**Background**

Regional water utilities bottle drinking water for emergencies and buy their packing equipment through a joint framework tender. Today people lift 5 litre bottles from the line to pallets by hand. The utilities want a palletizing robot arm with a gripper that carries rows of bottles. With private bottlers, 400 are needed a year.

**Goals**

- Carry 180 kg at the tool flange, gripper included, and reach 3.15 m from the vertical axis.
- Move the arm's joints at 130°/s and turn the tool at 300°/s.
- Take two rows of five bottles at once and stack 2,400 bottles an hour.
- Fill pallets on any side, from a deck 150 mm above the floor to a load 1.8 m high, with the flange up to 2.5 m out.
- Keep the gripper level within 0.5°.
- Drop neither arm nor bottles if power or air fails.
- Let fitters change any motor without opening an arm joint.
- Cost at most €45,000 to make, without controls.

**Constraints**

- Bottles: 5.2 kg, 330 mm tall, 150 mm across, 48 mm caps; 160 mm apart in the row, rows 150 mm apart.
- The conveyor has 40 mm rollers at 80 mm pitch.
- It stands on an existing slab, within 1.35 m square at the floor, and weighs at most 2,800 kg.
- Tool flange to ISO 9409-1: 160 mm circle, six M10.
- Damp hall, 5 to 40 °C, with splashes; fenced cell.
- A separate cabinet supplies 480 V motor power and 24 V. Air is at 6 bar.
- Joint bearings, seals and air cylinders must be standard sizes, open to tender as spares.
- The maker machines, grinds, cuts and bends sheet, welds, paints and assembles. It buys from foundries, forges, die casters, extruders, moulders, and gear, motor and electronics suppliers.

The designer's answer:

**What ten bottles and a tall pallet ask**

Ten bottles weigh 52 kg, so the gripper may weigh up to 128 kg. I budget 100 kg.

The gripper's forks will hang about 1 m below the wrist. To pass over a full 1.8 m load, the wrist must rise to about 2.87 m. With the arm bolted to the floor its shoulder is at 815 mm, and with the upper arm at most 20° above level the wrist gets no higher than 2.56 m. A pedestal of 1,080 mm puts the shoulder at 1,895 mm. The flange then reaches 2.9 m out both above a full load and at the pallet deck.

Swinging at 130°/s (2.27 rad/s) at 3.15 m gives 1.65 g outward, which is too much for loose bottles. I design their hold for 1.5 g and limit a loaded swing to 1.2 g, which means about 105°/s at full reach, where the outermost bottle rides 3.47 m out.

**Four axes, with rods to keep the tool level**

A six-axis arm could do the work, but bottles never need tilting, and each extra axis costs a motor and a reducer. The cost aim settles it at four driven axes: swing, lower arm, upper arm and tool turn.

Two tubular rods and a three-cornered link at the elbow form parallelograms from frame to wrist and keep the tool level. The arms are 1,280 and 1,350 mm long. Near full stretch the linkage that drives the upper arm would fold flat, so the arms stay within 70° of a right angle to each other. Shoulder to wrist is then at most 2,590 mm. With 300 mm to the shoulder and 260 mm from wrist to flange, that makes 3,150 mm.

**Both arm drives at the shoulder**

A drive at the elbow would put at least 110 kg there and add 110 × 9.81 × 1.28 = 1,400 N m to the lower arm's load. Instead two reducers face each other in the frame's cheeks. The far one turns the lower arm. The near one turns a 500 mm crank, which tilts the upper arm through a parallel rod.

With 180 kg on the flange and a 70 kg wrist, the upper arm asks 250 × 9.81 × 1.35 = 3,300 N m, plus about 500 for its own weight. A 35 N m motor through 175.9:1, less 15% in the gears, gives 5,200 N m, and 13,150 at peak. The reducer is rated at 5,400 N m. At peak the rod carries 13,150 / 0.5 = 26.3 kN when it is square to the crank, and 26.3 / cos 70° = 77 kN at the limit of the fold.

The swing uses the same motor through 164:1 for 4,850 N m, within its reducer's 4,900. At full reach I estimate 3,400 kg m², so the 12,250 N m peak gives about 3.6 rad/s². The tool turn has a 7 N m motor at 81:1, which gives 480 N m against a 590 N m reducer. Three like motors mean one set of spares.

Each reducer's own angular-contact bearings carry its joint, and a 240 mm ball bearing between crank and lower arm lets the two support each other. Their tilting load and the reducers' peak torque need the supplier's confirmation.

**A spring for the leaning arm**

Leaning 85° forward, the lower arm holds about 405 kg at the elbow and its own 170 kg, some 6,100 N m in all. That is above the motor's rated 5,200. A larger drive would cost more and still heat up while holding. I add a can with two nested springs between the arm's head and the frame. They pull 5.1 kN upright and 15.4 kN when drawn out 285 mm. On a 278 mm lever that relieves 4,280 N m and leaves about 1,800.

I allow 4,200 N m as the most that either arm joint must hold anywhere. Each brake holds 36 × 175.9 = 6,300 N m.

**A full circle with cables through the middle**

A fixed stop would cost the swing the width of its own post and lug. The stop post therefore stands on an axle and tips 19° to either side, which gives the full turn. Peak torque loads it with 12,250 / 0.362 = 34 kN, about 110 MPa in mild steel. A full-speed crash bends it, and it is then replaced.

The harness rises through the hollow swing reducer and twists freely over 680 mm. Set straight at mid-swing, it twists 180° either way, or 265° a metre, against cables rated for 360. Lay marks at the base clamp and at a notch in the riser show the fitter the right setting. Acetal liners guide it. Acetal loosens in the cold, so the lower one is trapped by a collar.

**Ten bottles on a fork**

Neck clamps would hang each bottle by its neck and leave its foot free to swing. I carry the bottles from below on ten 32 mm tines at 80 mm pitch, two under each bottle, which pass the 40 mm gaps between the rollers.

A 63 mm air cylinder slides the fork 300 mm on two 30 mm shafts. Its rod has a floating coupler, so the shafts alone guide. The tips end 5 mm behind the face of a fixed stripper plate, which holds the bottles back. Rubber pads, the bottles' weight and the hold-down give about (510 + 740) × 0.8 = 1,000 N of drag, against a usable 1,500 N.

Two small cylinders press rails down on the caps. The rear two rails have acetal bars with a pocket for each cap. The front rail overlies no held bottle and has a rubber face. Bistable valves and check valves keep the grip.

**Iron, plate and standard parts**

At 400 a year, sand-cast ductile iron suits the base, frame, arms, crank, link and wrist. Welded boxes would take many hours and distort before boring, and aluminium would need larger sections for the same stiffness. As a rule the castings have 2° draft and 4 mm on machined faces. The arms are hollow, with nominal walls of 12 and 8 mm, which keeps weight down and makes room for the harness.

The shafts and studs of the arm's pivots are turned from 42CrMo4, tempered and ground. The gripper's plates are laser-cut aluminium, which needs no dies. Outside the reducers, the joint bearings are catalogue taper, roller and ball types, and the cylinders follow ISO 15552 and ISO 6432.

The pedestal is a rolled shell of 940 mm by 10 mm between two plates. An assumed tilting load of 25 kN m puts about 25 / 1.06 / 4 = 6 kN into each anchor along one side. Both arm drives at peak already give 2 × 13.15 = 26 kN m, so the load in an emergency stop has to be worked out, and anchors and slab checked for it.

**Assembly and service**

The base and swing unit go on the pedestal first, then the swing motor. The lower arm and crank are lowered between the cheeks, and the reducers are pushed in from outside. Then come the motor plates with their motors, upper arm, parallel rod, wrist, upper levelling rod, link, lower levelling rod, balancer, harness and gripper.

Every motor comes off its seat by four screws, with its pinion. Gauge-pin holes restore each axis's zero. Brakes can be freed by sunk buttons, and only while an enabling button is held.

**Check against the brief**

- **Payload:** to be tested. The drives hold it, but the reducers' bearings await the supplier's figures. The gripper may reach 115 kg as drawn; with 52 kg of bottles that is 167 kg.
- **Reach:** met, 3,150 mm.
- **Speed:** met by gearing when empty, at 136°/s or more for the arm and 333°/s for the tool, against 130 and 300; the motor supplier has yet to confirm the torque left at those speeds. Missed with bottles once the flange is over about 2 m out, with swings down to about 105°/s at full reach. I ask the utilities whether that will do; full speed would need a firmer hold than 1.5 g.
- **Output:** to be tested. I estimate a 10 s cycle against the 15 s needed.
- **Pallet heights and full circle:** met, with the flange 2.9 m out against 2.5 m asked.
- **Level:** to be tested. I expect 0.2° over most of the range but about 0.4° with the arm leaning far back, because the two rods lie 242 mm apart sideways.
- **Power or air failure:** met for the arm at rest, whose brakes have 1.5 times the holding load. How far a moving arm sinks before they stop it has to be worked out. The bottle grip at 1.5 g is to be tested.
- **Motor change:** met, with the arm propped first, because each motor takes its brake with it. A forgotten prop would drop the arm, so an engraved yellow plate right under each shoulder motor's lower screws says to prop the arm first. At the shoulder the oil must be drained too, which the plate also says.
- **Floor space:** met, 1,184 mm square within 1,350.
- **Existing slab:** missed until the load in an emergency stop is worked out and the anchors and slab are checked for it.
- **Mass:** met. The budget is 2,255 kg, and the castings may bring it to about 2,450, of 2,800 allowed.
- **Flange and supplies:** met, with six M10 on a 160 mm circle, 480 V motors, 24 V brakes and valves, and cylinders sized for 6 bar.
- **Conveyor:** to be tested. The tines clear the rollers by 4 mm on each side, but they join at the bottles' rear edge, so the rollers must end there and no side frame may stand behind them at that level. The bottling lines have to be checked for both.
- **Damp and temperature:** to be tested.
- **Standard spares:** missed in part. The driven joints turn on bearings and seals inside single-source reducers. Met for the other pivots and the cylinders. Before release the buyers must agree to whole reducers from one maker as spares, since separate bearings would mean new driven joints.
- **Cost:** not costed, so the €45,000 stays open until suppliers' prices and shop hours are added up. Four axes, three like motors, sand castings and laser-cut plate serve it.

Two other weak spots are still to be mended. The gripper's spiral lines allow only part of the tool's turn; the angle they bear must be worked out, set in the controller and compared with the pallet patterns. The stripper gives up to about 14 mm if the hold-down stays pressed while the tines leave, more than the 5 mm by which their tips clear its face, so it needs a thicker plate.

Still missing from the model that follows, and holding up its release:

- anchoring proved for an emergency stop

design.py (build123d, millimetres) builds the pieces and their assembly, and ends with product, the parts list, where each made piece names the folder of its shop programs. Its other words: bodies: what moves as one, the first standing still; joins: how the copies of a body hold; joints: a tree, each at 0 in the pose drawn; stops: copies that meet at the end of a range; loops: pins that close a linkage; couples: gears, screws, belts and cables; followers: pushed along until they touch; springs: their two ends; cables: drawn only; order: each copy with the way it comes from, and how far; show: about six seconds of the product at work; stands: false if it is held, hung or bolted down; mounted: what a wall, door or bench holds; pushed: stays until it is moved on; yearly: how many are made in a year; spec: the ratings, loads, sizes and flows of such a product; drives: what moves each axis; tools: tool points with their payload; harnesses: wires and cables with their ends, holds and runs, cut to length. Part 1 of 6:

FILE: design.py
"""Four-axis palletizing robot, 3.15 m reach and 180 kg, on a round pedestal, with a fork gripper for rows of bottles."""
import math
from collections import defaultdict
from contextlib import contextmanager
from functools import cache
from typing import NamedTuple

from build123d import *


# ---- Axes and pose
PEDESTAL_H = 1080
SHOULDER_X, SHOULDER_Z = 300, 815
LOWER_ARM, UPPER_ARM, CRANK = 1280, 1350, 500
TOOL_X, TOOL_Z = 260, -250
REAR_LEVER, REAR_ANGLE = 400, 155  # levelling parallelogram along the lower arm
FRONT_LEVER, FRONT_ANGLE = 450, 41  # levelling parallelogram along the upper arm
SWING, LEAN, DROOP = 90, 8, 44
SWING_RANGE, LEAN_RANGE, DROOP_RANGE, TURN_RANGE = (-180, 180), (-42, 85), (-20, 120), (-300, 300)
FOLD = 70  # the controller keeps the arms within this of a right angle

# ---- Fits, threads and stock
STOCK = 4  # on cast faces that are machined
DRAFT = 2
LEAD_IN = 0.8
PRESS, TIGHT, SEAT, PLAY = 0.05, 0.09, 0.01, 0.05  # on a shaft: pressed, pressed if turned and over 60, under a bearing (k5), as a spigot
RING_FIT = 0.03  # interference of bearing cups (N7), bushes and bought hubs
TOOLING_D = 8  # holes by which a casting is screwed to the table; they drain it later
SPOT_STOCK = 3  # on the spot faces under screw heads inside the castings
GAUGE_D = 8  # reamed holes that a gauge pin lines up at each axis's zero
PITCH = {3: 0.5, 4: 0.7, 5: 0.8, 6: 1, 8: 1.25, 10: 1.5, 12: 1.75, 16: 2, 20: 2.5, 24: 3}
CLEAR = {3: 3.4, 4: 4.5, 5: 5.5, 6: 6.6, 8: 9, 10: 11, 12: 13.5, 16: 17.5, 20: 24, 24: 30}
HEAD = {3: 5.5, 4: 7, 5: 8.5, 6: 10, 8: 13, 10: 16, 12: 18, 16: 24}  # ISO 4762
KEY = {3: 2.5, 4: 3, 5: 4, 6: 5, 8: 6, 10: 8, 12: 10, 16: 14}

# ---- Pedestal
FLOOR_HALF, FLOOR_FLAT, FLOOR_T, FLOOR_CORNER_R = 592, 375, 25, 110
FLOOR_HOLE = 780
ANCHOR_ROW, ANCHOR_PITCH, ANCHOR_D = 530, 240, 20
SHELL_D, SHELL_T = 940, 10
TOP_D, TOP_T = 990, 33
TOP_HOLE = 600

# ---- Base; its front is -y
BASE_HALF = 405
BASE_OUTLINE = [(-245, -390, 130), (0, -420, 900), (245, -390, 130), (BASE_HALF, -245, 130), (BASE_HALF, 668, 30), (-BASE_HALF, 668, 30), (-BASE_HALF, -245, 130)]
BASE_ROOM_OUTLINE = [(-235, -368, 90), (235, -368, 90), (382, -236, 90), (382, 630, 20), (-382, 630, 20), (-382, -236, 90)]
BASE_RIM_H, BASE_RELIEF, NECK_Z, NECK_R = 80, 8, 224, 205
DECK_PROFILE = [(0, 60, 0), (394, 60, 0), (394, 78, 0), (262, 122, 30), (238, 168, 25), (NECK_R + 3, 186, 25), (NECK_R, NECK_Z + STOCK, 0), (0, NECK_Z + STOCK, 0)]
NECK_CEILING = 183
DECK_ROOM_PROFILE = [(0, 20, 0), (320, 20, 0), (318, 74, 15), (232, 106, 30), (186, NECK_CEILING - SPOT_STOCK, 12), (0, NECK_CEILING - SPOT_STOCK, 0)]
BASE_BOLT_R, BASE_BOLT_Z, BASE_BOLT_ANGLES = 400, 76, [q + a for q in (0, 90, 180, 270) for a in (37.5, 52.5)]
SLEEVE_D, SLEEVE_BORE, SLEEVE_L = 35, 25, 20
BOX_HALF, BOX_FRONT, BOX_REAR, BOX_H = 401, 470, 716, 215
TUNNEL_HALF, TUNNEL_H, BASE_WALL = 218, 192, 19
WING_FRONT, WING_T, LIFT_Y, LIFT_Z, LIFT_D = 325, 36, 365, 174, 32
LID_L, LID_W, LID_Y, LID_Z, SHEET_T, GASKET_FREE, GASKET_T = 740, 196, 586, 207, 3, 2, 1.6
PANEL_L, PANEL_H, PANEL_T, PANEL_Y, PANEL_Z, FLANGE_W = 720, 150, 4, 648, 100, 20  # connector plate
LID_DRAIN_X, EARTH_LEDGE = 141, (-240, 528, 150)
POST_X, POST_AXLE_Z, POST_T, POST_TILT = 362, 48, 40, 19  # the stop post of axis 1 tips over to either side, which gives the full turn
POST_HEEL_R, POST_FLANK, POST_FLANK_L, POST_AXLE = 36, 8, 92, (30, 90)  # in its pocket
POST_HEAD = [(26, 228, 30), (50, 268, 4), (50, 278, 4), (0, 286, 200)]  # half width, height above the axle, corner radius
POST_PAD_L, POST_PAD_W, POST_PAD_Z, POST_COVER_T, POST_POCKET_L, POST_DRAIN_Z = 250, 76, 112, 3, 152, 17
POST_KEEPER_AT = (12, 18)  # from the axle to the screw whose washer keeps it in

# ---- On the connector plate
POWER_CUT_OUT, POWER_SCREWS = (82, 35), (51.5, 16)  # heavy-duty housing, size 16B
SIGNAL_AT, TOOL_SIGNAL_AT, AIR_INLETS, EARTH_AT = (100, 25), (100, -25), [(-100, 25), (-100, -25)], (-150, -30)
MEASURING_BOARD, MEASURING_AT, BRAKE_BOARD, BRAKE_AT, BOARD_T, STANDOFF_H = (140, 90), (258, 0), (140, 60), (-255, 0), 1.6, 12
BUTTON_PITCH, BUTTON_Y, BATTERY_AT = 26, -12, (155, 0)
BUTTONS = [(k * BUTTON_PITCH, BUTTON_Y) for k in (2, 1, 0, -1, -2)]  # one for each brake, and last the one that enables them
GUARD_L, GUARD_W, GUARD_T, GUARD_WELL_D = 160, 34, 8, 18  # the buttons' tips lie 5 below its face

# ---- Frame
FRAME_Y = -20  # its middle: the crank takes room on the near side
CHEEK_IN, CHEEK_OUT, MOTOR_SEAT, OUTPUT_FACE = 245, 345, 400, 210  # from that middle
SKIRT_Z, SKIRT_R, PAD_R, PAD_W, PAD_HOLE_Z, PADS = 280, 278, 290, 54, 314, 24
FLOOR_Z0, FLOOR_Z1, FRAME_FRONT, FRAME_REAR, SHELF_HALF = 366, 445, 488, -325, 262
# from the middle, radius about the shoulder, radius of the ear, front and underside of the foot
CHEEK_ROWS = [(245, 262, 56, 486, 368), (249, 269, 63, 490, 365), (257, 272, 66, 486, 364), (280, 271, 65, 446, 368), (300, 268, 62, 410, 392),
              (318, 260, 55, 402, 455), (332, 247, 44, 398, 520), (341, 230, 28, 394, 570)]
SWING_MOTOR_R, SWING_MOTOR_ANGLE, SWING_MOTOR_Z = 210, 130, 450
GEAR_ROOM_Z, TUBE_D, TUBE_BORE, LINER_BORE, LINER_MOUTH_R, CENTRE_BEARING_Z = 426, 100, 90, 80, 4, 412
LINER_COLLAR_D, LINER_COLLAR_T = 99, 3  # the lower liner hangs by its collar, between the cable tube and a ledge of the base
REAR_BOSS_Y, FRONT_BOSS_Y, HORN_BOSS_Y, BALANCER_BOSS_Y = -407, -221, -165, 317
BALANCER_LEVER, BALANCER_RISE = 280, 75  # its pins above the shoulder and beyond the elbow
BALANCER_LUG_T = 66  # holds the lower stud's shank and, behind it, the thread for its screw
CHEEK_CABLE_HOLE, CABLE_COVER_D, CABLE_COVER_SEAT, MOTOR_BUNDLE_D = (300, 520), 108, 334, 15
FRAME_CLAMP, BASE_CLAMP, CLAMP_HALF, CLAMP_SCREW, BUNDLE_D = (170, 0, 530), (0, 440, 140), 33, 33, 32
RISER_CLAMP, RISER_PAD_Z = (44, 71, 785), 467  # high over the tube and beside the parallel rod, so that the harness twists over 680 along axis 1
PRE_TWIST = SWING - sum(SWING_RANGE) / 2
RISER_NOTCH, RISER_NOTCH_R = 8, 4  # a vee in the riser's top edge, at which the harness's lay mark is set; it gives that twist
RETURN_DROP = 145  # a second clamp on the riser holds the harness clear of the rod on its way down
RISER_W, RISER_T, RISER_FOOT, RISER_BEND_R, RISER_SCREWS = 86, 8, 60, 10, [(46, -28), (46, 28)]
FRAME_WING = [(-262, 175, 370, 444), (-410, 155, 386, 430)]  # on the near side: y, half width, underside, top
SWING_LUG_HALF, SWING_LUG_Z, CHEEK_PAD = 36, 284, (70, 621)  # the lug under the wing meets the stop post
CHEEK_BOSS = (438, 610)  # a datum of the casting, under the near motor plate
SWING_GAUGE_R, SWING_GAUGE_Z, SHOULDER_GAUGE_R = 305, 274, 252
SHELF_PLUG, DRAIN_R, DRAIN_Z, DRAIN_ANGLE = (-250, -60), 59, 203, 60  # where the oil of axis 1 goes in and out
STOP_R, CRANK_LUG, ARM_LUG, LUG_T = 234, 90, 34, 44  # lugs: degrees ahead of the crank and of the lower arm
DAMPER_L, DAMPER_W, DAMPER_H, DAMPER_FOOT, DAMPER_GAP, DAMPER_SCREWS = 64, 36, 25, 6, 2.5, [(-20, 0), (20, 0)]
PLATE_D, PLATE_RIM_T, PLATE_PAD_D, OIL_R = 436, 22, 262, 168
PLATE_PILOT, PLATE_PILOT_L, PLATE_RECESS = 370, 4, 3  # centres the pinion among its three gears
WARNING_L, WARNING_W, WARNING_T, WARNING_Y = 110, 24, 1, -102  # on the motor plate's pad, under the motor's lower screws

# ---- Lower arm: along it, rear, front, half width
LOWER_ROWS = [(-20, -105, 204, 150), (150, -72, 216, 150), (300, -52, 213, 150), (450, -46, 207, 150), (700, -42, 191, 150), (930, -44, 167, 150),
              (1130, -84, 138, 150), (1280, -96, 104, 150)]
LOWER_WALL, LOWER_BEVEL = 12, 38
FOOT_R, FOOT_IN, FOOT_WEB, FOOT_RECESS_R, FOOT_BOSS_R = 205, 100, 160, 178, 150
EAR_R, EAR_IN, EAR_OUT = 168, -100, -135  # carries the crank's bearing
ARCH = [(-170, -60, 0), (FOOT_IN + 1, -60, 0), (FOOT_IN + 1, 105, 55), (-20, 88, 200), (-170, 10, 0)]
FORK_HALF, FORK_FACE, FORK_SEAT, SCOOP_Z, SCOOP_ANGLE, FORK_FLOOR = 104, 156, 118, 965, 52, 1120
FORK_PAD = (45, 108, 1165, 1212)  # inside each prong: rear, front, underside, top
LOWER_BARS = [(30, 190), (20, 1040)]  # cable bars

# ---- Crank and parallel rod
CRANK_R, CRANK_IN, CRANK_WEB = 200, -165, -200
CLEVIS_IN, CLEVIS_OUT, CLEVIS_R = 32, 62, 55
CLEVIS_BORE, CLEVIS_HEAD_D, CLEVIS_HEAD_T = 48, 55, 4
CLEVIS_SEAT, CLEVIS_SCREW_Z = CLEVIS_OUT - CLEVIS_HEAD_T, CLEVIS_OUT - 13
# along the crank, near side, far side, underside, top
CRANK_ROWS = [(-120, -222, -168, -125, 95), (-190, -220, -160, -125, 55), (-250, -212, -105, -122, 18), (-310, -175, -10, -118, 12), (-370, -110, 52, -108, 14), (-425, -58, 58, -88, 10)]
CRANK_ROOM_ROWS = [(-215, -196, -172, -104, 14), (-250, -189, -131, -103, -2), (-310, -149, -38, -99, -7), (-370, -82, 28, -89, -16), (-405, -48, 30, -78, -28), (-445, -30, 30, -68, -36)]
ROD_EYE_D, ROD_EYE_W, ROD_DEPTH = 104, 56, 88

# ---- Upper arm: along it, underside, top, half width
UPPER_ROWS = [(-440, 5, 95, 56), (-300, 20, 185, 68), (-100, 45, 270, 78), (100, 70, 300, 80), (300, 95, 295, 80), (450, 98, 277, 80), (700, 63, 236, 78),
              (1000, 12, 172, 76), (1250, -35, 102, 74), (1365, -44, 58, 74)]
UPPER_WALL, UPPER_EDGE_R = 8, 24
HUB_HALF, HUB_SLOT = 100, 28
HUB_BRIDGE_X, HUB_BRIDGE_Z, HUB_BRIDGE_R = -70, 5, 20  # behind the slot a bridge ties the hub's halves: front, underside, rounding toward the harness
HUB_BRIDGE_FILLET = 14  # where the bridge meets each half
HUB_OUTLINE = [(0, 0, 86), (190, -40, -105), (283, 116, 22), (-20, 128, 36), (-130, 70, 30)]
NOSE_R, NOSE_HALF, NOSE_SLOT = 52, 78, 24
SIDE_SLOTS = [(522, 173, 222, 58, -9), (130, 214, 140, 40, -3)]  # middle, length, width, slope
ARM_CLAMPS, ARM_CLAMP_SLOPE, ARM_CLAMP_SCREW = [(344, 186, 81), (1120, 49, 79)], -4.5, 19  # along the arm, height, face of the pad
ARM_CLAMP_WALL, ARM_CLAMP_H, ARM_BUNDLE_D = 14, 24, 22

# ---- Link at the elbow
LINK_Y, LINK_T, LINK_HUB_D, LINK_IN, LINK_OUT, LINK_BOSS_D = -316, 56, 118, -172, -348, 76
LINK_BOSS_BACK = LINK_T / 2 + 4  # from the middle of the arms
LINK_SEATS, LINK_CROTCHES = (-197.75, -310), [(-284, 165), (258, 263)]
TRUNNION_D, TRUNNION_FLANGE = 168, 20  # carries the balancer
TRUNNION_ROWS = [(15, -30, 45, 38), (52, 60, BALANCER_RISE, 39.5), (165, BALANCER_RISE - 4, BALANCER_RISE, 37)]  # height, from, to, half width

# ---- Wrist
HORN_IN, HORN_OUT, WRIST_EAR_IN, WRIST_FACE, WRIST_SEAT, WRIST_EAR_R = 116, 156, 82, 160, 124, 50
HORN_RECESS = [(158, -128, 22), (268, -128, 22), (332, 186, 22), (262, 204, 22), (150, 0, 40)]
HORN_LIP = (105, 212, -171, -162)  # under the horn, where the harness passes: from, to, underside, top
PLATFORM_R, PLATFORM_TOP, PLATFORM_BOTTOM, TURN_OUTPUT_Z = 112, -131, -196, -222
PLATFORM_CEILING, WRIST_PLUG_Z = -153, -159
DISC_D, TOOL_PCD, TOOL_PILOT = 200, 160, 100  # ISO 9409-1-160-6-M10
BRACKET_HOLES = [(335, 160), (320, 50)]
BRACKET_BOTTOM, BRACKET_TOP, BRACKET_T, BRACKET_BEND_X, BRACKET_BEND_R, BRACKET_RIM = -12, 196, 6, 483, 9, 36
COUPLER_AT, AIR_UNIONS = (452, 142), [(456, 72), (456, 24)]

# ---- Gripper, measured from the tool flange
ADAPTER_FLANGE_T, ADAPTER_D, ADAPTER_BORE = 18, 124, 70
DECK_Z, DECK_T, DECK_HALF, DECK_FRONT, DECK_REAR = -130, 15, 318, -370, 170
BEAM_H, BEAM_T, BEAM_SCREWS = 62, 10, (-289, -266, -90, 90, 277)
BEAM_TIE_SCREWS = [(-204, -42), (121, -42), (216, -24)]  # anchors for cable ties
SHAFT_X, SHAFT_Z, SHAFT_D, SHAFT_FRONT, END_WASHER_D = 205, -240, 30, -522, 42
FORK_HUB_D, FORK_HUB_DEPTH, FORK_HUB_FLOOR, FORK_HUB_NOSE, FORK_HUB_FLANGE_D, FORK_HUB_FLANGE_T, FORK_HUB_SCREW_R = 50, 50, 8, 30, 92, 12, 36  # a flanged hub on each shaft carries the fork
BLOCK_W, BLOCK_L, BLOCK_YS, LINEAR_BUSH, SHAFT_WIPER = 76, 70, (-150, 135), (30, 45, 64), (30, 40, 5)
FORK_CYLINDER = dict(bore=63, stroke=300, width=75, length=421, cap=40.5, screws=56.5, collar=45, rod=20, shoulder=37, thread=32)  # ISO 15552
CYLINDER_Y, CYLINDER_PLATE_T = -14, 20
ALIGNER_D, ALIGNER_L = 45, 71
BACK_Y, BACK_T, BACK_HALF, BACK_TOP, BACK_BOTTOM = 200, 20, 380, -165, -745
TINE_T, TINE_L, TINE_W, TINE_PITCH, TINES, TINE_LEG, TINE_BEND_R = 8, 325, 32, 80, 10, 125, 12  # two under each bottle, between the rollers of the conveyor
TINE_TIP, TINE_BEVEL, TINE_PAD_L, TINE_PAD_T = 2, 15, 265, 2
STRIPPER_HALF, STRIPPER_BOTTOM = 350, -746  # holds the bottles back as the tines leave
LIFT_X, LIFT_MIDDLE, LIFT_GUIDE, LIFT_BLOCK_H, LIFT_STROKE = 343, -60, 50, 40, 100  # cylinders 25 x 100, ISO 6432
LIFT_PORT_ZS = (10, 161)
BAR_Z, BAR_T, BAR_W, LIFT_LEDGE = -305, 10, 40, 30  # the ledge of each lift block lies under the deck
LIFT_BUSH, LIFT_BUSH_PILOT, LIFT_BUSH_FLANGE, LIFT_BUSH_PCD = (16, 32, 103), 35, (42, 8), 43  # long ball bushes, as the rails press 80 to 155 behind them
RAIL_W, RAIL_HALF, RAIL_YS, RAIL_PAD_T = 45, 380, (-162, -42, 82), 8  # the rear two lie over the two rows on the tines
CAP_BAR, CAP_POCKET_D, CAP_POCKET_H, CAP_LEAD_IN = (720, 70, 20), 52, 14, 4  # under those two, with a pocket for each bottle's 48 mm cap
ROW_PITCH = 150  # of the bottles
HOSE_POST_W, HOSE_POST_T, HOSE_POST_TOP = 45, 8, 62
JUNCTION_BOX, JUNCTION_AT = (240, 140, 85), (-190, -296)
VALVE_BLOCK, VALVE_AT = (170, 100, 68), (175, -270)

# ---- Pivots: bore, outside, width
EYE_BEARING, CRANK_BEARING, CENTRE_BEARING = (40, 68, 38), (240, 300, 28), (120, 150, 16)
ELBOW_BEARING, LINK_BEARING, WRIST_BEARING = (60, 110, 23.75), (50, 90, 21.75), (40, 68, 19)
ELBOW_SEAL, WRIST_SEAL, TUBE_SEAL, ROD_WIPER = (60, 80, 8), (40, 62, 7), (100, 120, 12), (80, 90, 7)
O_RINGS = {"Main": (136, 3), "Wrist": (86, 3), "Skirt": (410, 3), "Plate": (380, 3), "Platform": (160, 2)}  # bore and cord
SQUEEZED = 0.8
KM7, KM9, KM12, KM14 = (35, 52, 8, 1.5), (45, 65, 10, 1.5), (60, 80, 11, 2), (70, 92, 12, 2)  # DIN 981: thread, outside, width, pitch
STUD_SHANK, STUD_COLLAR = 45, 9
EYE_W, EYE_LIP_D, CAP_D, CAP_T, CAP_SCREW_R = 46, 56, 92, 8, 40.5
EYE_MIDDLE = STUD_COLLAR + EYE_BEARING[2] / 2
LEVEL_TUBE_D, LEVEL_TUBE_WALL, LEVEL_VENT, EYE_SPIGOT = 42.4, 4, 30, 18
SMALL_EYE, LARGE_EYE, BALANCER_EYE = (96, 44, 34.2, 76), (112, 44, 34.2, 84), (112, 72, 59.8, 66)  # ring, neck, spigot, centre to the neck's end

# ---- Balancer, measured down from its upper eye
CAN_D, CAN_WALL, CAN_FLANGE_D, CAN_SCREW_R, CAN_TOP, CAN_FLOOR, CAN_END = 230, 8, 256, 118, 84, 770, 792
PULL_ROD_D, PULL_ROD_BORE, PISTON_D, PISTON_T, PISTON_FACE = 80, 60, 206, 22, 130
GUIDE_D, GUIDE_TUBE_D, GUIDE_BUSH = 96, 102, (80, 85, 40)
BALANCER_STROKE = 320  # axis 2 draws 285 at the end of its range, and 317 with its damper squeezed flat
GUIDE_BOSS_D, GUIDE_SEAT_L, GUIDE_LAND = 116, 112, 42  # the guide tube is pressed into the can's floor, and into a second land at the top of this boss
OUTER_SPRING, INNER_SPRING = (200, 20, 12, 820), (150, 15, 15.5, 695)  # outside, wire, active coils, free length; they are wound to opposite hands
SPRING_STEP = 12  # steps and boss centre both springs at both ends


class Reducer(NamedTuple):
    """A two-stage cycloidal reducer; z runs from its output face toward the motor."""
    body_d: float
    flange_d: float
    flange: tuple  # from, to
    case: tuple
    output_d: float
    bore: float
    seal: tuple
    discs: tuple  # the room of both discs
    bearing_w: float
    gears: tuple
    pins: int
    pin_r: float
    pin_d: float
    throw: float
    journal_d: float
    module: float
    sun: int
    planet: int
    ring_screws: tuple  # size, count, radius
    output_screws: tuple  # size, depth, (radius, angles in each of three clusters), ...

    @property
    def crank_r(self):
        return self.module * (self.sun + self.planet) / 2

    @property
    def ratio(self):
        return 1 + self.pins * self.planet / self.sun


SWING_GEAR = Reducer(400, 470, (10, 62), (10, 150), 310, 126, (12, 24), (62, 118), 26, (154, 174), 40, 182, 12, 2.5, 28, 2, 60, 60, (12, 16, 219), (16, 28, (134, (-20, 0, 20)), (100, (-12, 12))))
SHOULDER_GEAR = Reducer(360, 440, (135, 160), (10, 160), 280, 56, (12, 24), (56, 106), 25, (140, 160), 52, 164, 8, 2, 30, 2, 22, 74, (12, 16, 204), (12, 22, (95, (-24, -8, 8, 24)), (72, (-20, 0, 20))))
TURN_GEAR = Reducer(156, 200, (6, 26), (6, 55), 120, 32, (6, 11), (22, 43), 10, (56, 66), 40, 71, 5, 1, 13, 1, 28, 56, (8, 8, 89), (8, 14, (42, (-22, 0, 22))))
SWING_OUTPUT_Z, SWING_WHEEL, SWING_PINION = 218, 168, 42
TUBE_LEDGE_Z = SWING_OUTPUT_Z - 25  # the floor of the cable tube's seat in the base


class Motor(NamedTuple):
    """A servo motor; z runs from its seat toward the end cover."""
    width: float
    bevel: float
    flange_t: float
    housing_end: float
    length: float
    spigot_d: float
    mount: tuple  # screw, half pitch
    tie: tuple  # screw, x, y
    stator: tuple  # bore, outside, from, to
    shield: tuple  # from, to
    front_bearing: tuple
    rear_bearing: tuple
    wave: tuple  # the washer that preloads both: bore, outside, sheet, working height
    seal: tuple
    brake: tuple  # bore, outside, length, screw, screw radius
    key: tuple  # under the brake's hub, DIN 6885: width, length, depth in the shaft
    resolver: tuple  # bore, outside, length
    drive: tuple  # hexagon, its depth, screw
    pilot_d: float  # centres the pinion, over the first half of that depth
    teeth: tuple  # the pinion's, from and to


# Both give their rated torque at 19 kPa of shear in the air gap, which a closed motor bears without a fan
MAIN_MOTOR = Motor(172, 45, 18, 206, 260, 130, (12, 71), (6, 78, 37), (110, 156, 22, 148), (154, 172), (35, 72, 17), (25, 52, 15), (43.5, 51.6, 0.6, 2.4), (35, 52, 7),
                   (22, 116, 46, 5, 51), (6, 25, 3.5), (12, 52, 24), (19, 24, 8), 24, (-50, -30))
WRIST_MOTOR = Motor(116, 31, 14, 156, 204, 80, (8, 48), (4, 52, 24), (68, 102, 20, 100), (106, 120), (20, 47, 14), (15, 35, 11), (29, 34.6, 0.4, 1.7), (20, 35, 7),
                    (14, 68, 33, 4, 29), (5, 16, 3), (9, 37, 18), (10, 14, 5), 14, (-35, -25))
SPIGOT_L, COVER_WALL, COVER_DRAFT, SHIELD_LIP, LOCK_SCREW = 10, 6, 1, 2, (5, 16)
COVER_FOOT = 7  # under each of the cover's screws, which lie in flutes along its edges
REGISTER = 3  # the rims that centre the flange in the housing and the brake on the shield
EARTH_ANGLE = 165  # of the earth screw on the shield
M23_SOCKET, M17_SOCKET, M12_SOCKET = (20, 27, 23), (20, 24, 17), (12, 15, 12)  # rear thread, across flats, coupling thread

X, Y, Z = Vector(1, 0, 0), Vector(0, 1, 0), Vector(0, 0, 1)
ON_FLOOR = (Align.CENTER, Align.CENTER, Align.MIN)


# ================================================================ Sketches and features
def polar(r, angle):
    return r * math.cos(math.radians(angle)), r * math.sin(math.radians(angle))


def ring_of(r, count, start=0):
    return [polar(r, start + 360 * k / count) for k in range(count)]


def shifted(points, by):
    return [(x + by[0], y + by[1]) for x, y in points]


def corners_of(x, y):
    return [(x, y), (-x, y), (-x, -y), (x, -y)]


def along(at, way, x=None):
    """A place whose z points along way."""
    way = Vector(way).normalized()
    x = Vector(x) if x is not None else Y if abs(way.X) > 0.9 else X
    return Plane(Vector(at), x - way * x.dot(way), way).location


def side(y):
    """The plane of a side view: x to the right, z up."""
    return Plane.XZ.offset(-y)


def upward(edges):
    face = Face(Wire(edges))
    return face if face.normal_at().Z > 0 else -face


def rounded(corners):
    """A polygon of (x, y, corner radius)."""
    points, turns = [Vector(x, y) for x, y, _ in corners], []
    for k, (point, (_, _, r)) in enumerate(zip(points, corners)):
        a, b = (points[k - 1] - point).normalized(), (points[(k + 1) % len(points)] - point).normalized()
        half = math.acos(max(-1, a.dot(b))) / 2
        turns.append((point + a * r / math.tan(half), point + (a + b).normalized() * (r / math.sin(half) - r), point + b * r / math.tan(half)) if r else (point, None, point))
    return joined(turns)


def belt(circles):
    """The outline drawn anticlockwise round circles (x, y, r); a negative r is a hollow."""
    normals = [math.degrees(math.atan2(b[1] - a[1], b[0] - a[0]) - math.acos((a[2] - b[2]) / math.dist(a[:2], b[:2]))) for a, b in zip(circles, circles[1:] + circles[:1])]
    turns = []
    for k, (x, y, r) in enumerate(circles):
        sweep = (normals[k] - normals[k - 1]) % 360 - 360 * (r < 0)
        turns.append([Vector(x, y) + Vector(polar(r, normals[k - 1] + sweep * f)) for f in (0, 0.5, 1)])
    return joined(turns)


def joined(turns):
    edges = []
    for k, (start, middle, end) in enumerate(turns):
        if middle is not None:
            edges.append(Edge.make_three_point_arc(start, middle, end))
        edges.append(Edge.make_line(end, turns[(k + 1) % len(turns)][0]))
    return upward(edges)


def oblong(x0, x1, y0, y1, r=0):
    return rounded([(x0, y0, r), (x1, y0, r), (x1, y1, r), (x0, y1, r)])


def centred(length, width, r=0):
    return oblong(-length / 2, length / 2, -width / 2, width / 2, r)


def slab(face, height, edge=0, draft=DRAFT):
    """A drafted extrusion from z = 0, with its top edge rounded."""
    solid = Solid.extrude_taper(face, (0, 0, height), draft) if draft else Solid.extrude(face, (0, 0, height))
    return solid.fillet(edge, solid.edges().group_by(Axis.Z)[-1]) if edge else solid


def side_slab(face, y0, y1, edge=0, draft=DRAFT):
    """The same for an outline in the side view, from y0 to y1."""
    solid = side(y0) * slab(face, abs(y1 - y0), edge, draft)
    return solid if y1 < y0 else solid.mirror(side(y0))


def boss(at, way, d, length, draft=DRAFT):
    """A round boss that is d across at its tip."""
    plane = Plane(along(at, way))
    return Solid.make_cone(d / 2 + length * math.tan(math.radians(draft)), d / 2, length, plane) if draft else Solid.make_cylinder(d / 2, length, plane)


def spun(corners):
    """A profile of (r, z) or (r, z, corner radius), turned about z."""
    return Solid.revolve(Plane.XZ * rounded([(*c, 0)[:3] for c in corners]), 360, Axis.Z)


def tube(bore, d, z0, z1):
    return spun([(bore / 2, z0), (d / 2, z0), (d / 2, z1), (bore / 2, z1)])


def eased(rows, count):
    """Rows at even steps on curves that pass through the given ones and never overshoot them."""
    rates = [[(v - u) / (b[0] - a[0]) for u, v in zip(a, b)] for a, b in zip(rows, rows[1:])]
    slopes = [rates[0], *([2 * p * q / (p + q) if p * q > 0 else 0 for p, q in zip(a, b)] for a, b in zip(rates, rates[1:])), rates[-1]]
    out = []
    for i in range(count):
        s = rows[0][0] + (rows[-1][0] - rows[0][0]) * i / (count - 1)
        k = next(k for k in range(len(rates)) if (s - rows[k][0]) * (s - rows[k + 1][0]) < 1e-6)
        h = rows[k + 1][0] - rows[k][0]
        t = (s - rows[k][0]) / h
        out.append([(1 + 2 * t) * (1 - t) ** 2 * a + t * (1 - t) ** 2 * h * p + t * t * (3 - 2 * t) * b + t * t * (t - 1) * h * q for a, b, p, q in zip(rows[k], rows[k + 1], slopes[k], slopes[k + 1])])
    return out


class Cut(NamedTuple):
    """A machined feature: at is its mouth, way points into the metal."""
    kind: str  # face, seat, spigot, groove, sink, spot, drill, ream or tap
    at: Vector
    way: Vector
    d: float
    depth: float
    pitch: float = 0
    cored: float = 0  # the diameter that is there before

    @property
    def core_depth(self):
        return self.depth + 3 * self.pitch

    @property
    def countersunk(self):
        return self.kind == "seat" or self.kind == "ream" and self.d > 20


def faced(at, way, d, cored=0, stock=STOCK):
    return [Cut("face", Vector(at), way, d, stock, cored=cored)]


def seat(at, way, d, depth, cored=0):
    return [Cut("seat", Vector(at), way, d, depth, cored=cored)]


def grooved(at, way, ring):
    bore, cord = O_RINGS[ring]
    return [Cut("groove", Vector(at), way, bore + 2 * cord + 1, round(SQUEEZED * cord, 1), cored=bore - 1)]


def sunk(places, way, d, depth):
    return [Cut("sink", Vector(at), way, d, depth) for at in places]


def spotted(places, way, screw):
    """Spot faces whose floors lie at the places."""
    return [Cut("spot", Vector(at) - way * (SPOT_STOCK + 1), way, HEAD[screw] + 4, SPOT_STOCK + 1) for at in places]


def drilled(places, way, d, depth):
    return [Cut("drill", Vector(at), way, d, depth) for at in places]


def reamed(places, way, d, depth):
    return [Cut("ream", Vector(at), way, d, depth) for at in places]


def tapped(places, way, d, depth, pitch=0):
    return [Cut("tap", Vector(at), way, d, depth, pitch or PITCH[d]) for at in places]


def oil_way(place, plug, pitch, d, depth):
    """A drilling under a taper plug whose face lies at the place."""
    mouth, way = [(place * Pos(0, 0, 1.5)).position], -place.z_axis.direction
    return drilled(mouth, way, d, depth) + tapped(mouth, way, plug, 14, pitch)


def grease_way(place, depth):
    """A drilling under a grease nipple."""
    mouth, way = [place.position], -place.z_axis.direction
    return drilled(mouth, way, 4, depth) + tapped(mouth, way, 6, 8)


def gauge_hole(at, way):
    return reamed([at], way, GAUGE_D, 10)


def gauge_way(at, way, length):
    """A through hole whose last 25 mm guide the gauge pin."""
    return drilled([at], way, GAUGE_D + 2, length - 25) + reamed([Vector(at) + way * (length - 25)], way, GAUGE_D, 26)


def at_z(points, z):
    return [(x, y, z) for x, y in points]


def at_y(points, y, x0=0, z0=0):
    return [(x0 + x, y, z0 + z) for x, z in points]


def machine(cuts):
    """Takes the features out of the part that is being built."""
    tools = defaultdict(list)
    for cut in cuts:
        r, core, deep = cut.d / 2, (cut.d - cut.pitch) / 2, cut.depth
        mouth = [(0, 0), (r + LEAD_IN, 0), (r, LEAD_IN)] if cut.countersunk else [(0, 0), (r, 0)]
        profile = {"face": [(0, -deep - 1), (r, -deep - 1), (r, 0), (0, 0)],
                   **dict.fromkeys(("seat", "sink", "spot"), [*mouth, (r, deep), (0, deep)]),
                   "spigot": [(r - LEAD_IN, 0), (cut.cored / 2, 0), (cut.cored / 2, deep), (r, deep), (r, LEAD_IN)],
                   "groove": [(cut.cored / 2, 0), (r, 0), (r, deep), (cut.cored / 2, deep)],
                   **dict.fromkeys(("drill", "ream"), [*mouth, (r, deep), (0, deep + 0.6 * r)]),
                   "tap": [*mouth, (r, deep), (core, deep), (core, cut.core_depth), (0, cut.core_depth + 0.6 * core)]}[cut.kind]
        tools[cut.kind, cut.d, cut.kind == "tap" or tuple(cut.way)].append(along(cut.at, cut.way) * spun(profile))
    for alike in tools.values():
        add(alike, mode=Mode.SUBTRACT, clean=False)


class Turned(NamedTuple):
    """A turned piece from z = start: steps of (diameter, up to z), outside and inside."""
    start: float
    outer: list
    inner: list = []

    @property
    def end(self):
        return self.outer[-1][1]

    def contour(self, inside=False, edge=0.5):
        """Points (r, z) along the steps, with every edge that stands out chamfered."""
        steps, out, points, z0 = self.inner if inside else self.outer, -1 if inside else 1, [], self.start
        for k, (d, z1) in enumerate(steps):
            first, last = (d > 0 and (not 0 <= j < len(steps) or out * (d - steps[j][0]) > 2 * edge + 0.2) for j in (k - 1, k + 1))
            points += [(d / 2 - out * edge, z0), (d / 2, z0 + edge)] if first else [(d / 2, z0)]
            points += [(d / 2, z1 - edge), (d / 2 - out * edge, z1)] if last else [(d / 2, z1)]
            z0 = z1
        return points or [(0, self.start), (0, self.end)]


def turned(steps, cuts=()):
    with BuildPart() as piece:
        with BuildSketch(Plane.XZ):
            Polygon(*steps.contour(), *steps.contour(inside=True)[::-1], align=None)
        revolve(axis=Axis.Z)
        machine(cuts)
    return piece.part


def plate(outline, thickness, holes=(), cuts=(), windows=()):
    """A flat piece on z = 0 with holes (x, y, d)."""
    with BuildPart() as piece:
        with BuildSketch():
            add(outline)
            for x, y, d in holes:
                with Locations((x, y)):
                    Circle(d / 2, mode=Mode.SUBTRACT)
            for window in windows:
                add(window, mode=Mode.SUBTRACT)
        extrude(amount=thickness)
        machine(cuts)
    return piece.part


def sized(points, d):
    return [(x, y, d) for x, y in points]


def ring_screws(gear):
    _, count, r = gear.ring_screws
    return ring_of(r, count, 180 / count)


def output_screws(gear):
    return [polar(r, cluster + a) for cluster in (0, 120, 240) for r, angles in gear.output_screws[2:] for a in angles]


REAR_PIN, FRONT_PIN = polar(REAR_LEVER, REAR_ANGLE), polar(FRONT_LEVER, FRONT_ANGLE)
SWING_MOTOR_AT = polar(SWING_MOTOR_R, SWING_MOTOR_ANGLE)
NEAR_OUTPUT, FAR_OUTPUT = FRAME_Y - OUTPUT_FACE, FRAME_Y + OUTPUT_FACE


def stud_seat(at, way, d):
    return faced(at, way, d + 12) + seat(at, way, EYE_BEARING[0], STUD_SHANK + 2) + tapped([Vector(at) + way * (STUD_SHANK + 2)], way, 12, 24)


# ================================================================ Pedestal
ANCHORS = [p for k in (0.5, 1.5) for p in corners_of(ANCHOR_ROW, k * ANCHOR_PITCH) + corners_of(k * ANCHOR_PITCH, ANCHOR_ROW)]
BASE_BOLTS = [polar(BASE_BOLT_R, a) for a in BASE_BOLT_ANGLES]
SLEEVES = ring_of(BASE_BOLT_R - 40, 2, 45)
TOP_PLATE_CUTS = reamed(at_z(SLEEVES, TOP_T), -Z, SLEEVE_D, TOP_T + 1) + tapped(at_z(BASE_BOLTS, TOP_T), -Z, 24, TOP_T + 7)


def make_floor_plate():
    outline = [(*tuple(Vector(FLOOR_HALF, y).rotate(Axis.Z, q))[:2], FLOOR_CORNER_R) for q in (0, 90, 180, 270) for y in (-FLOOR_FLAT, FLOOR_FLAT)]
    return plate(rounded(outline), FLOOR_T, sized(ANCHORS, CLEAR[ANCHOR_D]) + [(0, 0, FLOOR_HOLE)])


def make_pedestal_shell():
    with BuildPart() as shell:
        with BuildSketch():
            Circle(SHELL_D / 2)
            Circle(SHELL_D / 2 - SHELL_T, mode=Mode.SUBTRACT)
        extrude(amount=PEDESTAL_H - FLOOR_T - TOP_T)
    return shell.part


def make_top_plate():
    return plate(Face(Wire.make_circle(TOP_D / 2)), TOP_T, [(0, 0, TOP_HOLE)], TOP_PLATE_CUTS)


# ================================================================ Base
LID_SCREWS = [(x * (LID_L - FLANGE_W) / 6, y * (LID_W - FLANGE_W) / 2) for x in (-3, -1, 1, 3) for y in (-1, 1)]
PANEL_SCREWS = [(x * (PANEL_L - FLANGE_W) / 6, z * (PANEL_H - FLANGE_W) / 2) for x in (-3, -1, 1, 3) for z in (-1, 1)]
POST_AXLE_AT, BASE_CLAMP_SCREWS = (BASE_HALF, 0, POST_AXLE_Z), shifted(ring_of(CLAMP_SCREW, 2), BASE_CLAMP)
POST_KEEPER = Pos(BASE_HALF, 0, BASE_RELIEF) * Rot(0, -DRAFT, 0) * along((0, 0, POST_AXLE_Z - BASE_RELIEF), X) * Pos(POST_KEEPER_AT)
SLEEVE_SLOT = Pos(*SLEEVES[1]) * SlotOverall(SLEEVE_D + 2, SLEEVE_D, rotation=45).face()  # the second sleeve only sets the angle
FOOT_PAD_D, BOTTOM_SCREWS = 250, [(s * x, y) for s in (-1, 1) for x, y in ((90, -391), (393, -110), (393, 110), (393, 480), (230, 641))]
DRAIN_PLUG = Rot(0, 0, DRAIN_ANGLE) * along((NECK_R + 1, 0, DRAIN_Z), X)
BASE_MILLED = (faced((0, 0, NECK_Z), -Z, 2 * NECK_R + 8, cored=TUBE_BORE - 4)
               + seat((0, 0, NECK_Z), -Z, SWING_GEAR.output_d, NECK_Z - SWING_OUTPUT_Z, cored=TUBE_BORE)
               + seat((0, 0, SWING_OUTPUT_Z), -Z, TUBE_D, SWING_OUTPUT_Z - TUBE_LEDGE_Z, cored=TUBE_BORE - 4) + grooved((0, 0, SWING_OUTPUT_Z), -Z, "Main")
               + [Cut("sink", Vector(0, 0, TUBE_LEDGE_Z), -Z, TUBE_BORE + 5, 10, cored=TUBE_BORE)]
               + sunk(at_z(BASE_BOLTS, BASE_BOLT_Z + 20), -Z, 54, 20) + spotted(at_z(output_screws(SWING_GEAR), NECK_CEILING), Z, 16)
               + [cut for at in at_z(ring_of(BASE_BOLT_R, 4, 45), 0) for cut in faced(at, Z, FOOT_PAD_D + 8)] + [cut for at in at_z(SLEEVES, 0) for cut in seat(at, Z, SLEEVE_D, SLEEVE_L)])
BASE_DRILLED = (drilled(at_z(BASE_BOLTS, BASE_BOLT_Z), -Z, CLEAR[24], BASE_BOLT_Z + 1)
                + drilled(at_z(output_screws(SWING_GEAR), SWING_OUTPUT_Z), -Z, CLEAR[16], SWING_OUTPUT_Z - NECK_CEILING + 1)
                + tapped([(x, LID_Y + y, LID_Z) for x, y in LID_SCREWS], -Z, 6, 12) + tapped(at_y(PANEL_SCREWS, PANEL_Y, 0, PANEL_Z), -Y, 6, 12)
                + reamed([POST_AXLE_AT], -X, POST_AXLE[0], POST_AXLE[1] + 2) + gauge_hole((0, SWING_GAUGE_R, SWING_GAUGE_Z), -Z) + tapped([EARTH_LEDGE], -Z, 6, 14)
                + tapped([POST_KEEPER.position], -POST_KEEPER.z_axis.direction, 6, 12) + drilled([(BASE_HALF, 0, POST_DRAIN_Z)], -X, 6, 25)
                + tapped([(157, -401, 40)], Y, 4, 10) + tapped([(172, -399, 40), (0, -414, 18)], Y, 6, 12) + tapped([(BOX_HALF + 2, 619, 74)], -X, 8, 14)  # for a scale plate, and for a bonding lead
                + tapped(at_z(BOTTOM_SCREWS, BASE_RELIEF), Z, 6, 11) + drilled(at_z(BASE_CLAMP_SCREWS, TUNNEL_H), -Z, CLEAR[6], BASE_WALL + 1)
                + oil_way(DRAIN_PLUG, 16, 1.5, 12, NECK_R + 4 - DRAIN_R) + drilled([(*polar(DRAIN_R, DRAIN_ANGLE), SWING_OUTPUT_Z)], -Z, 8, SWING_OUTPUT_Z - DRAIN_Z + 3)
                + [cut for s in (-1, 1) for cut in drilled([(s * BOX_HALF, LIFT_Y, LIFT_Z)], X * -s, LIFT_D, WING_T + 1)])


@cache
def base_skin():
    with BuildPart() as skin:
        add(Pos(0, 0, BASE_RELIEF) * slab(rounded(BASE_OUTLINE), BASE_RIM_H - BASE_RELIEF, 8))
        with BuildSketch(Plane.XY.offset(-STOCK)):  # four feet
            with PolarLocations(BASE_BOLT_R, 4, 45):
                Circle(FOOT_PAD_D / 2)
            add(rounded(BASE_OUTLINE), mode=Mode.INTERSECT)
        extrude(amount=BASE_RELIEF + STOCK)
        add(spun(DECK_PROFILE))
        for angle in (45, 135, 225, 315):  # a pocket for each pair of bolts
            add(Rot(0, 0, angle) * Pos(BASE_BOLT_R + 10, 0, BASE_RIM_H + 40) * Rot(180, 0, 0) * slab(oblong(-70, 70, -115, 115, 62), 40, draft=25), mode=Mode.SUBTRACT)
        add(Pos(0, 0, 60) * slab(oblong(-TUNNEL_HALF, TUNNEL_HALF, 60, BOX_FRONT + 60, 50), TUNNEL_H - 60, 22, draft=8))
        box = Plane.YZ.offset(-BOX_HALF) * slab(rounded([(BOX_FRONT - 6, 14, 0), (667, 14, 0), (BOX_REAR, BOX_H, 0), (BOX_FRONT, BOX_H, 0)]), 2 * BOX_HALF, draft=0)
        wings = [Plane.YZ.offset(x) * slab(rounded([(WING_FRONT - 8, 60, 0), (BOX_FRONT + 30, 60, 0), (BOX_FRONT + 30, BOX_H - 4, 0), (WING_FRONT, BOX_H - 4, 38)]), WING_T, draft=0)
                 for x in (-BOX_HALF, BOX_HALF - WING_T)]
        add([box.fillet(10, box.edges().filter_by_position(Axis.Z, 20, BOX_H + 1)), *wings])
        add(Pos(POST_X, 0, 60) * slab(oblong(-POST_PAD_W / 2, POST_PAD_W / 2, -POST_PAD_L / 2 - 4, POST_PAD_L / 2 + 4, 8), POST_PAD_Z - 60))
        add(Pos(0, 0, 60) * slab(oblong(-14, 14, -385, -250, 8), 42, 4, draft=5))  # calibration rib
        add(Pos(0, 0, 60) * slab(oblong(-92, 0, -368, -250, 8), 37, 2, draft=5))  # and the level pad beside it
        add(boss((-285, 38, 100), Z, 20, 19, 8))  # a datum of the casting
        add(boss((0, SWING_GAUGE_R, TUNNEL_H - 1), Z, 28, SWING_GAUGE_Z - TUNNEL_H + 1, 4))
        extrude(side(BOX_FRONT - 8) * Pos(LID_DRAIN_X, BOX_H + 1) * rounded([(-23, 0, 0), (0, -22, 4), (23, 0, 0)]), 24, Y, mode=Mode.SUBTRACT)  # drains the lid's recess
        extrude(Pos(0, LID_Y, LID_Z) * oblong(-LID_L / 2 - 3, LID_L / 2 + 3, -LID_W / 2 - 3, LID_W / 2 + 3, 13), 20, mode=Mode.SUBTRACT)
        extrude(side(PANEL_Y) * Pos(0, PANEL_Z) * oblong(-PANEL_L / 2 - 3, PANEL_L / 2 + 3, -PANEL_H / 2 - 3, PANEL_H / 2 + 3, 13), 90, Y, mode=Mode.SUBTRACT)
    return skin.part

@cache
def base_room():
    with BuildPart() as room:
        add(Pos(0, 0, -STOCK - 1) * slab(rounded(BASE_ROOM_OUTLINE), 70, 10))
        for angle in (45, 135, 225, 315):  # a rib under each bolt
            extrude(Rot(0, 0, angle) * Pos(BASE_BOLT_R, 0, -10) * (oblong(-70, 90, -82, 82, 30) - oblong(-12, 130, -23, 23, 15)), 80, mode=Mode.SUBTRACT)
        add(spun(DECK_ROOM_PROFILE))
        extrude(Pos(POST_X, 0, -10) * oblong(-66, 60, -95, 95, 25), 100, mode=Mode.SUBTRACT)  # the wall round the stop post's pocket
        add(Pos(0, 0, 20) * slab(oblong(BASE_WALL - TUNNEL_HALF + 8, TUNNEL_HALF - BASE_WALL - 8, 80, 600, 40), TUNNEL_H - BASE_WALL - 20, 15, draft=5))
        add(Pos(0, 0, 20) * slab(oblong(-366, 366, BOX_FRONT + BASE_WALL + 10, PANEL_Y - 28, 15), 165, 8))
        extrude(Pos(0, LID_Y, 120) * oblong(FLANGE_W - LID_L / 2, LID_L / 2 - FLANGE_W, FLANGE_W + 6 - LID_W / 2, 20, 15), LID_Z - 119)
        extrude(side(PANEL_Y + 1) * Pos(0, PANEL_Z) * oblong(FLANGE_W - PANEL_L / 2, PANEL_L / 2 - FLANGE_W, FLANGE_W - PANEL_H / 2, PANEL_H / 2 - FLANGE_W, 10), 60)
        add(Pos(EARTH_LEDGE) * brick(-15, 15, -45, 15, -24, 0, 10), mode=Mode.SUBTRACT)
        add(spun([(0, 150), (TUBE_BORE / 2 + 38, 150), (TUBE_BORE / 2 + 2, NECK_CEILING + 3), (TUBE_BORE / 2 + 2, NECK_Z + 10), (0, NECK_Z + 10)]))
    return room.part


def post_flank(angle, length):
    """A point on a tangent of the post's heel that leans out by the angle."""
    return tuple(Vector(POST_HEEL_R, length).rotate(Axis.Z, -angle))[:2]


def post_pocket():
    """The post lies against one of its two flanks; the bottom plate closes it."""
    (y0, z0), (y1, z1) = (post_flank(POST_FLANK + POST_TILT, length) for length in (-35, 120))
    vee = Plane.YZ.offset(POST_X - POST_T) * Pos(0, POST_AXLE_Z) * slab(rounded(sized([(y0, z0), (y1, z1), (-y1, z1), (-y0, z0)], 0)), 2 * POST_T, draft=0)
    return vee & Pos(POST_X, 0, BASE_RELIEF - 1) * slab(centred(POST_T + 1, POST_POCKET_L), POST_PAD_Z, draft=-DRAFT)


@cache
def base_casting():
    with BuildPart() as casting:
        add(base_skin())
        add(base_room(), mode=Mode.SUBTRACT)
        add(post_pocket(), mode=Mode.SUBTRACT)
    return casting.part


def make_base():
    with BuildPart() as base:
        add(base_casting())
        machine(BASE_MILLED + BASE_DRILLED)
        extrude(SLEEVE_SLOT, SLEEVE_L, Z, mode=Mode.SUBTRACT)
    return base.part


POST_CUTS = drilled([(0, 0, 0)], Z, POST_AXLE[0] + 0.5, POST_T + 1)
STOP_AXLE = Turned(0, [(POST_AXLE[0] - 0.02, POST_AXLE[1])])
STOP_AXLE_CUTS = tapped([(0, 0, 0)], Z, 12, 9)  # for the puller; it ends within the outer seat, so the axle is solid where it shears


def make_stop_post():  # it bears the motor's peak torque; a crash bends it at about 100 kN, half of what heel, axle and seats bear, and it is then replaced
    half = [(*post_flank(POST_FLANK, POST_FLANK_L), 10), *POST_HEAD]
    heel = (0, -POST_HEEL_R / math.sin(math.radians(POST_FLANK)), POST_HEEL_R)
    return plate(rounded([heel, *half, *[(-x, y, r) for x, y, r in half[-2::-1]]]), POST_T, cuts=POST_CUTS)


def make_post_cover():
    return plate(centred(POST_PAD_W - 8, POST_PAD_L, 4), POST_COVER_T, windows=[centred(POST_T + 4, POST_POCKET_L, 2)])


# ================================================================ Frame
def lug_place(angle):
    """At the stop radius, x outward and y toward rising angles of the side view."""
    return Rot(0, 0, angle) * Pos(STOP_R, 0)


# each cheek's stops: the angles of its lug at the two ends of the travel
STOP_ANGLES = {-1: [180 - CRANK_LUG - a for a in DROOP_RANGE], 1: [90 - ARM_LUG - a for a in LEAN_RANGE]}
SWING_MOTOR_SCREWS = [(SWING_MOTOR_AT[0] + x, SWING_MOTOR_AT[1] + y) for x, y in corners_of(MAIN_MOTOR.mount[1], MAIN_MOTOR.mount[1])]
CABLE_COVER_SCREWS = ring_of(43, 3, 90)
GAUGES = {-1: polar(SHOULDER_GAUGE_R, 180 - CRANK_LUG), 1: polar(SHOULDER_GAUGE_R, 90 - ARM_LUG)}  # through each cheek into its lug
FAR_PAD_Y = FRAME_Y + SHELF_HALF + 40
RISER = Pos(RISER_CLAMP[0], RISER_CLAMP[1] + CLAMP_HALF, RISER_PAD_Z) * Rot(0, 0, 90)
SHELF_RIBS = [(s * y, xs) for s in (-1, 1) for y, xs in ((190, (-285, -250)), (120, (-292,)))]  # they keep the tooling holes out of the oil
FRAME_TOOLING_Y = [cut for s in (-1, 1) for cut in drilled(at_y([(x, 402) for x in (320, 370, 420)], FRAME_Y + s * 310), Y * -s, TOOLING_D, 100)]
FRAME_TOOLING_Z = drilled(at_z([(x, y) for x in (330, 380, 430) for y in (-110, 80)] + [(x, y) for y, xs in SHELF_RIBS for x in xs], FLOOR_Z1 + 1), -Z, TOOLING_D, 90)
FRAME_MILLED = (faced((0, 0, SKIRT_Z), Z, 2 * PAD_R + 10, cored=SWING_GEAR.body_d - 12) + seat((0, 0, SKIRT_Z), Z, SWING_GEAR.body_d, 24, cored=SWING_GEAR.body_d - 2 * STOCK)
                + faced((*SWING_MOTOR_AT, SWING_MOTOR_Z), -Z, 266, cored=MAIN_MOTOR.spigot_d - 12)
                + seat((*SWING_MOTOR_AT, SWING_MOTOR_Z), -Z, MAIN_MOTOR.spigot_d, 26, cored=MAIN_MOTOR.spigot_d - 2 * STOCK)
                + seat((0, 0, FLOOR_Z1), -Z, TUBE_SEAL[1], TUBE_SEAL[2], cored=TUBE_D + 6) + grooved((0, 0, SKIRT_Z), Z, "Skirt")
                + seat((0, 0, CENTRE_BEARING_Z), Z, CENTRE_BEARING[1], CENTRE_BEARING[2] + 1, cored=TUBE_D + 6)  # this ring floats
                + [cut for s in (-1, 1) for cut in faced((SHOULDER_X, FRAME_Y + s * CHEEK_OUT, SHOULDER_Z), Y * -s, SHOULDER_GEAR.flange_d + 16, cored=SHOULDER_GEAR.body_d - 12)
                   + seat((SHOULDER_X, FRAME_Y + s * CHEEK_OUT, SHOULDER_Z), Y * -s, SHOULDER_GEAR.body_d, 28, cored=SHOULDER_GEAR.body_d - 2 * STOCK)
                   + faced(at_y([CHEEK_CABLE_HOLE], FRAME_Y + s * CABLE_COVER_SEAT)[0], Y * -s, CABLE_COVER_D + 8, stock=10)]
                + stud_seat((SHOULDER_X + REAR_PIN[0], REAR_BOSS_Y, SHOULDER_Z + REAR_PIN[1]), Y, 72)
                + stud_seat((SHOULDER_X, BALANCER_BOSS_Y, SHOULDER_Z + BALANCER_LEVER), -Y, 100))
FRAME_DRILLED = (gauge_way((-SWING_GAUGE_R, 0, FLOOR_Z1), -Z, FLOOR_Z1 - FLOOR_Z0) + tapped([(*SHELF_PLUG, FLOOR_Z1)], -Z, 16, 24, 1.5)
                 + tapped(at_z(ring_screws(SWING_GEAR), SKIRT_Z), Z, 12, 22) + tapped(at_z(SWING_MOTOR_SCREWS, SWING_MOTOR_Z), -Z, 12, 15)
                 + tapped([(FRAME_CLAMP[0], s * CLAMP_SCREW, FRAME_CLAMP[2] - CLAMP_HALF) for s in (-1, 1)], -Z, 6, 12) + tapped([(RISER * Pos(at)).position for at in RISER_SCREWS], -Z, 8, 14)
                 + [cut for x, y in ring_of(1, PADS, 7.5) if y > -0.98 for cut in tapped([(x * PAD_R, y * PAD_R, PAD_HOLE_Z)], Vector(-x, -y, 0), 12, 20)]
                 + [cut for s in (-1, 1) for cut in tapped(at_y(ring_screws(SHOULDER_GEAR), FRAME_Y + s * CHEEK_OUT, SHOULDER_X, SHOULDER_Z), Y * -s, 12, 26)
                    + tapped(at_y(CABLE_COVER_SCREWS, FRAME_Y + s * CABLE_COVER_SEAT, *CHEEK_CABLE_HOLE), Y * -s, 6, 12)
                    + gauge_way(at_y([GAUGES[s]], FRAME_Y + s * CHEEK_OUT, SHOULDER_X, SHOULDER_Z)[0], Y * -s, CHEEK_OUT - CHEEK_IN)]
                 + tapped(at_y([(-232, 393), (-52, 393)], FAR_PAD_Y), -Y, 24, 26) + tapped(at_y(ring_of(86, 2), FRAME_WING[1][0], 0, 408), Y, 24, 26)  # for the fork-lift pockets
                 + tapped(at_y([CHEEK_PAD], FRAME_Y - CHEEK_OUT + 1), Y, 8, 12))


def cheek_section(s, out, r, ear, front, bottom):
    x, z = SHOULDER_X + REAR_PIN[0], SHOULDER_Z + REAR_PIN[1]
    crown = [(front - 22, bottom + 22, 22), (SHOULDER_X, SHOULDER_Z - (r - 230) / 4, r)]
    heel = 300 - r + (bottom - 364) / 8
    back = [(x, z, ear), (-250, 660, r - 520)] if s < 0 else []
    return side(FRAME_Y + s * out) * belt(crown + back + [(heel - 12, bottom + 20, 20)])
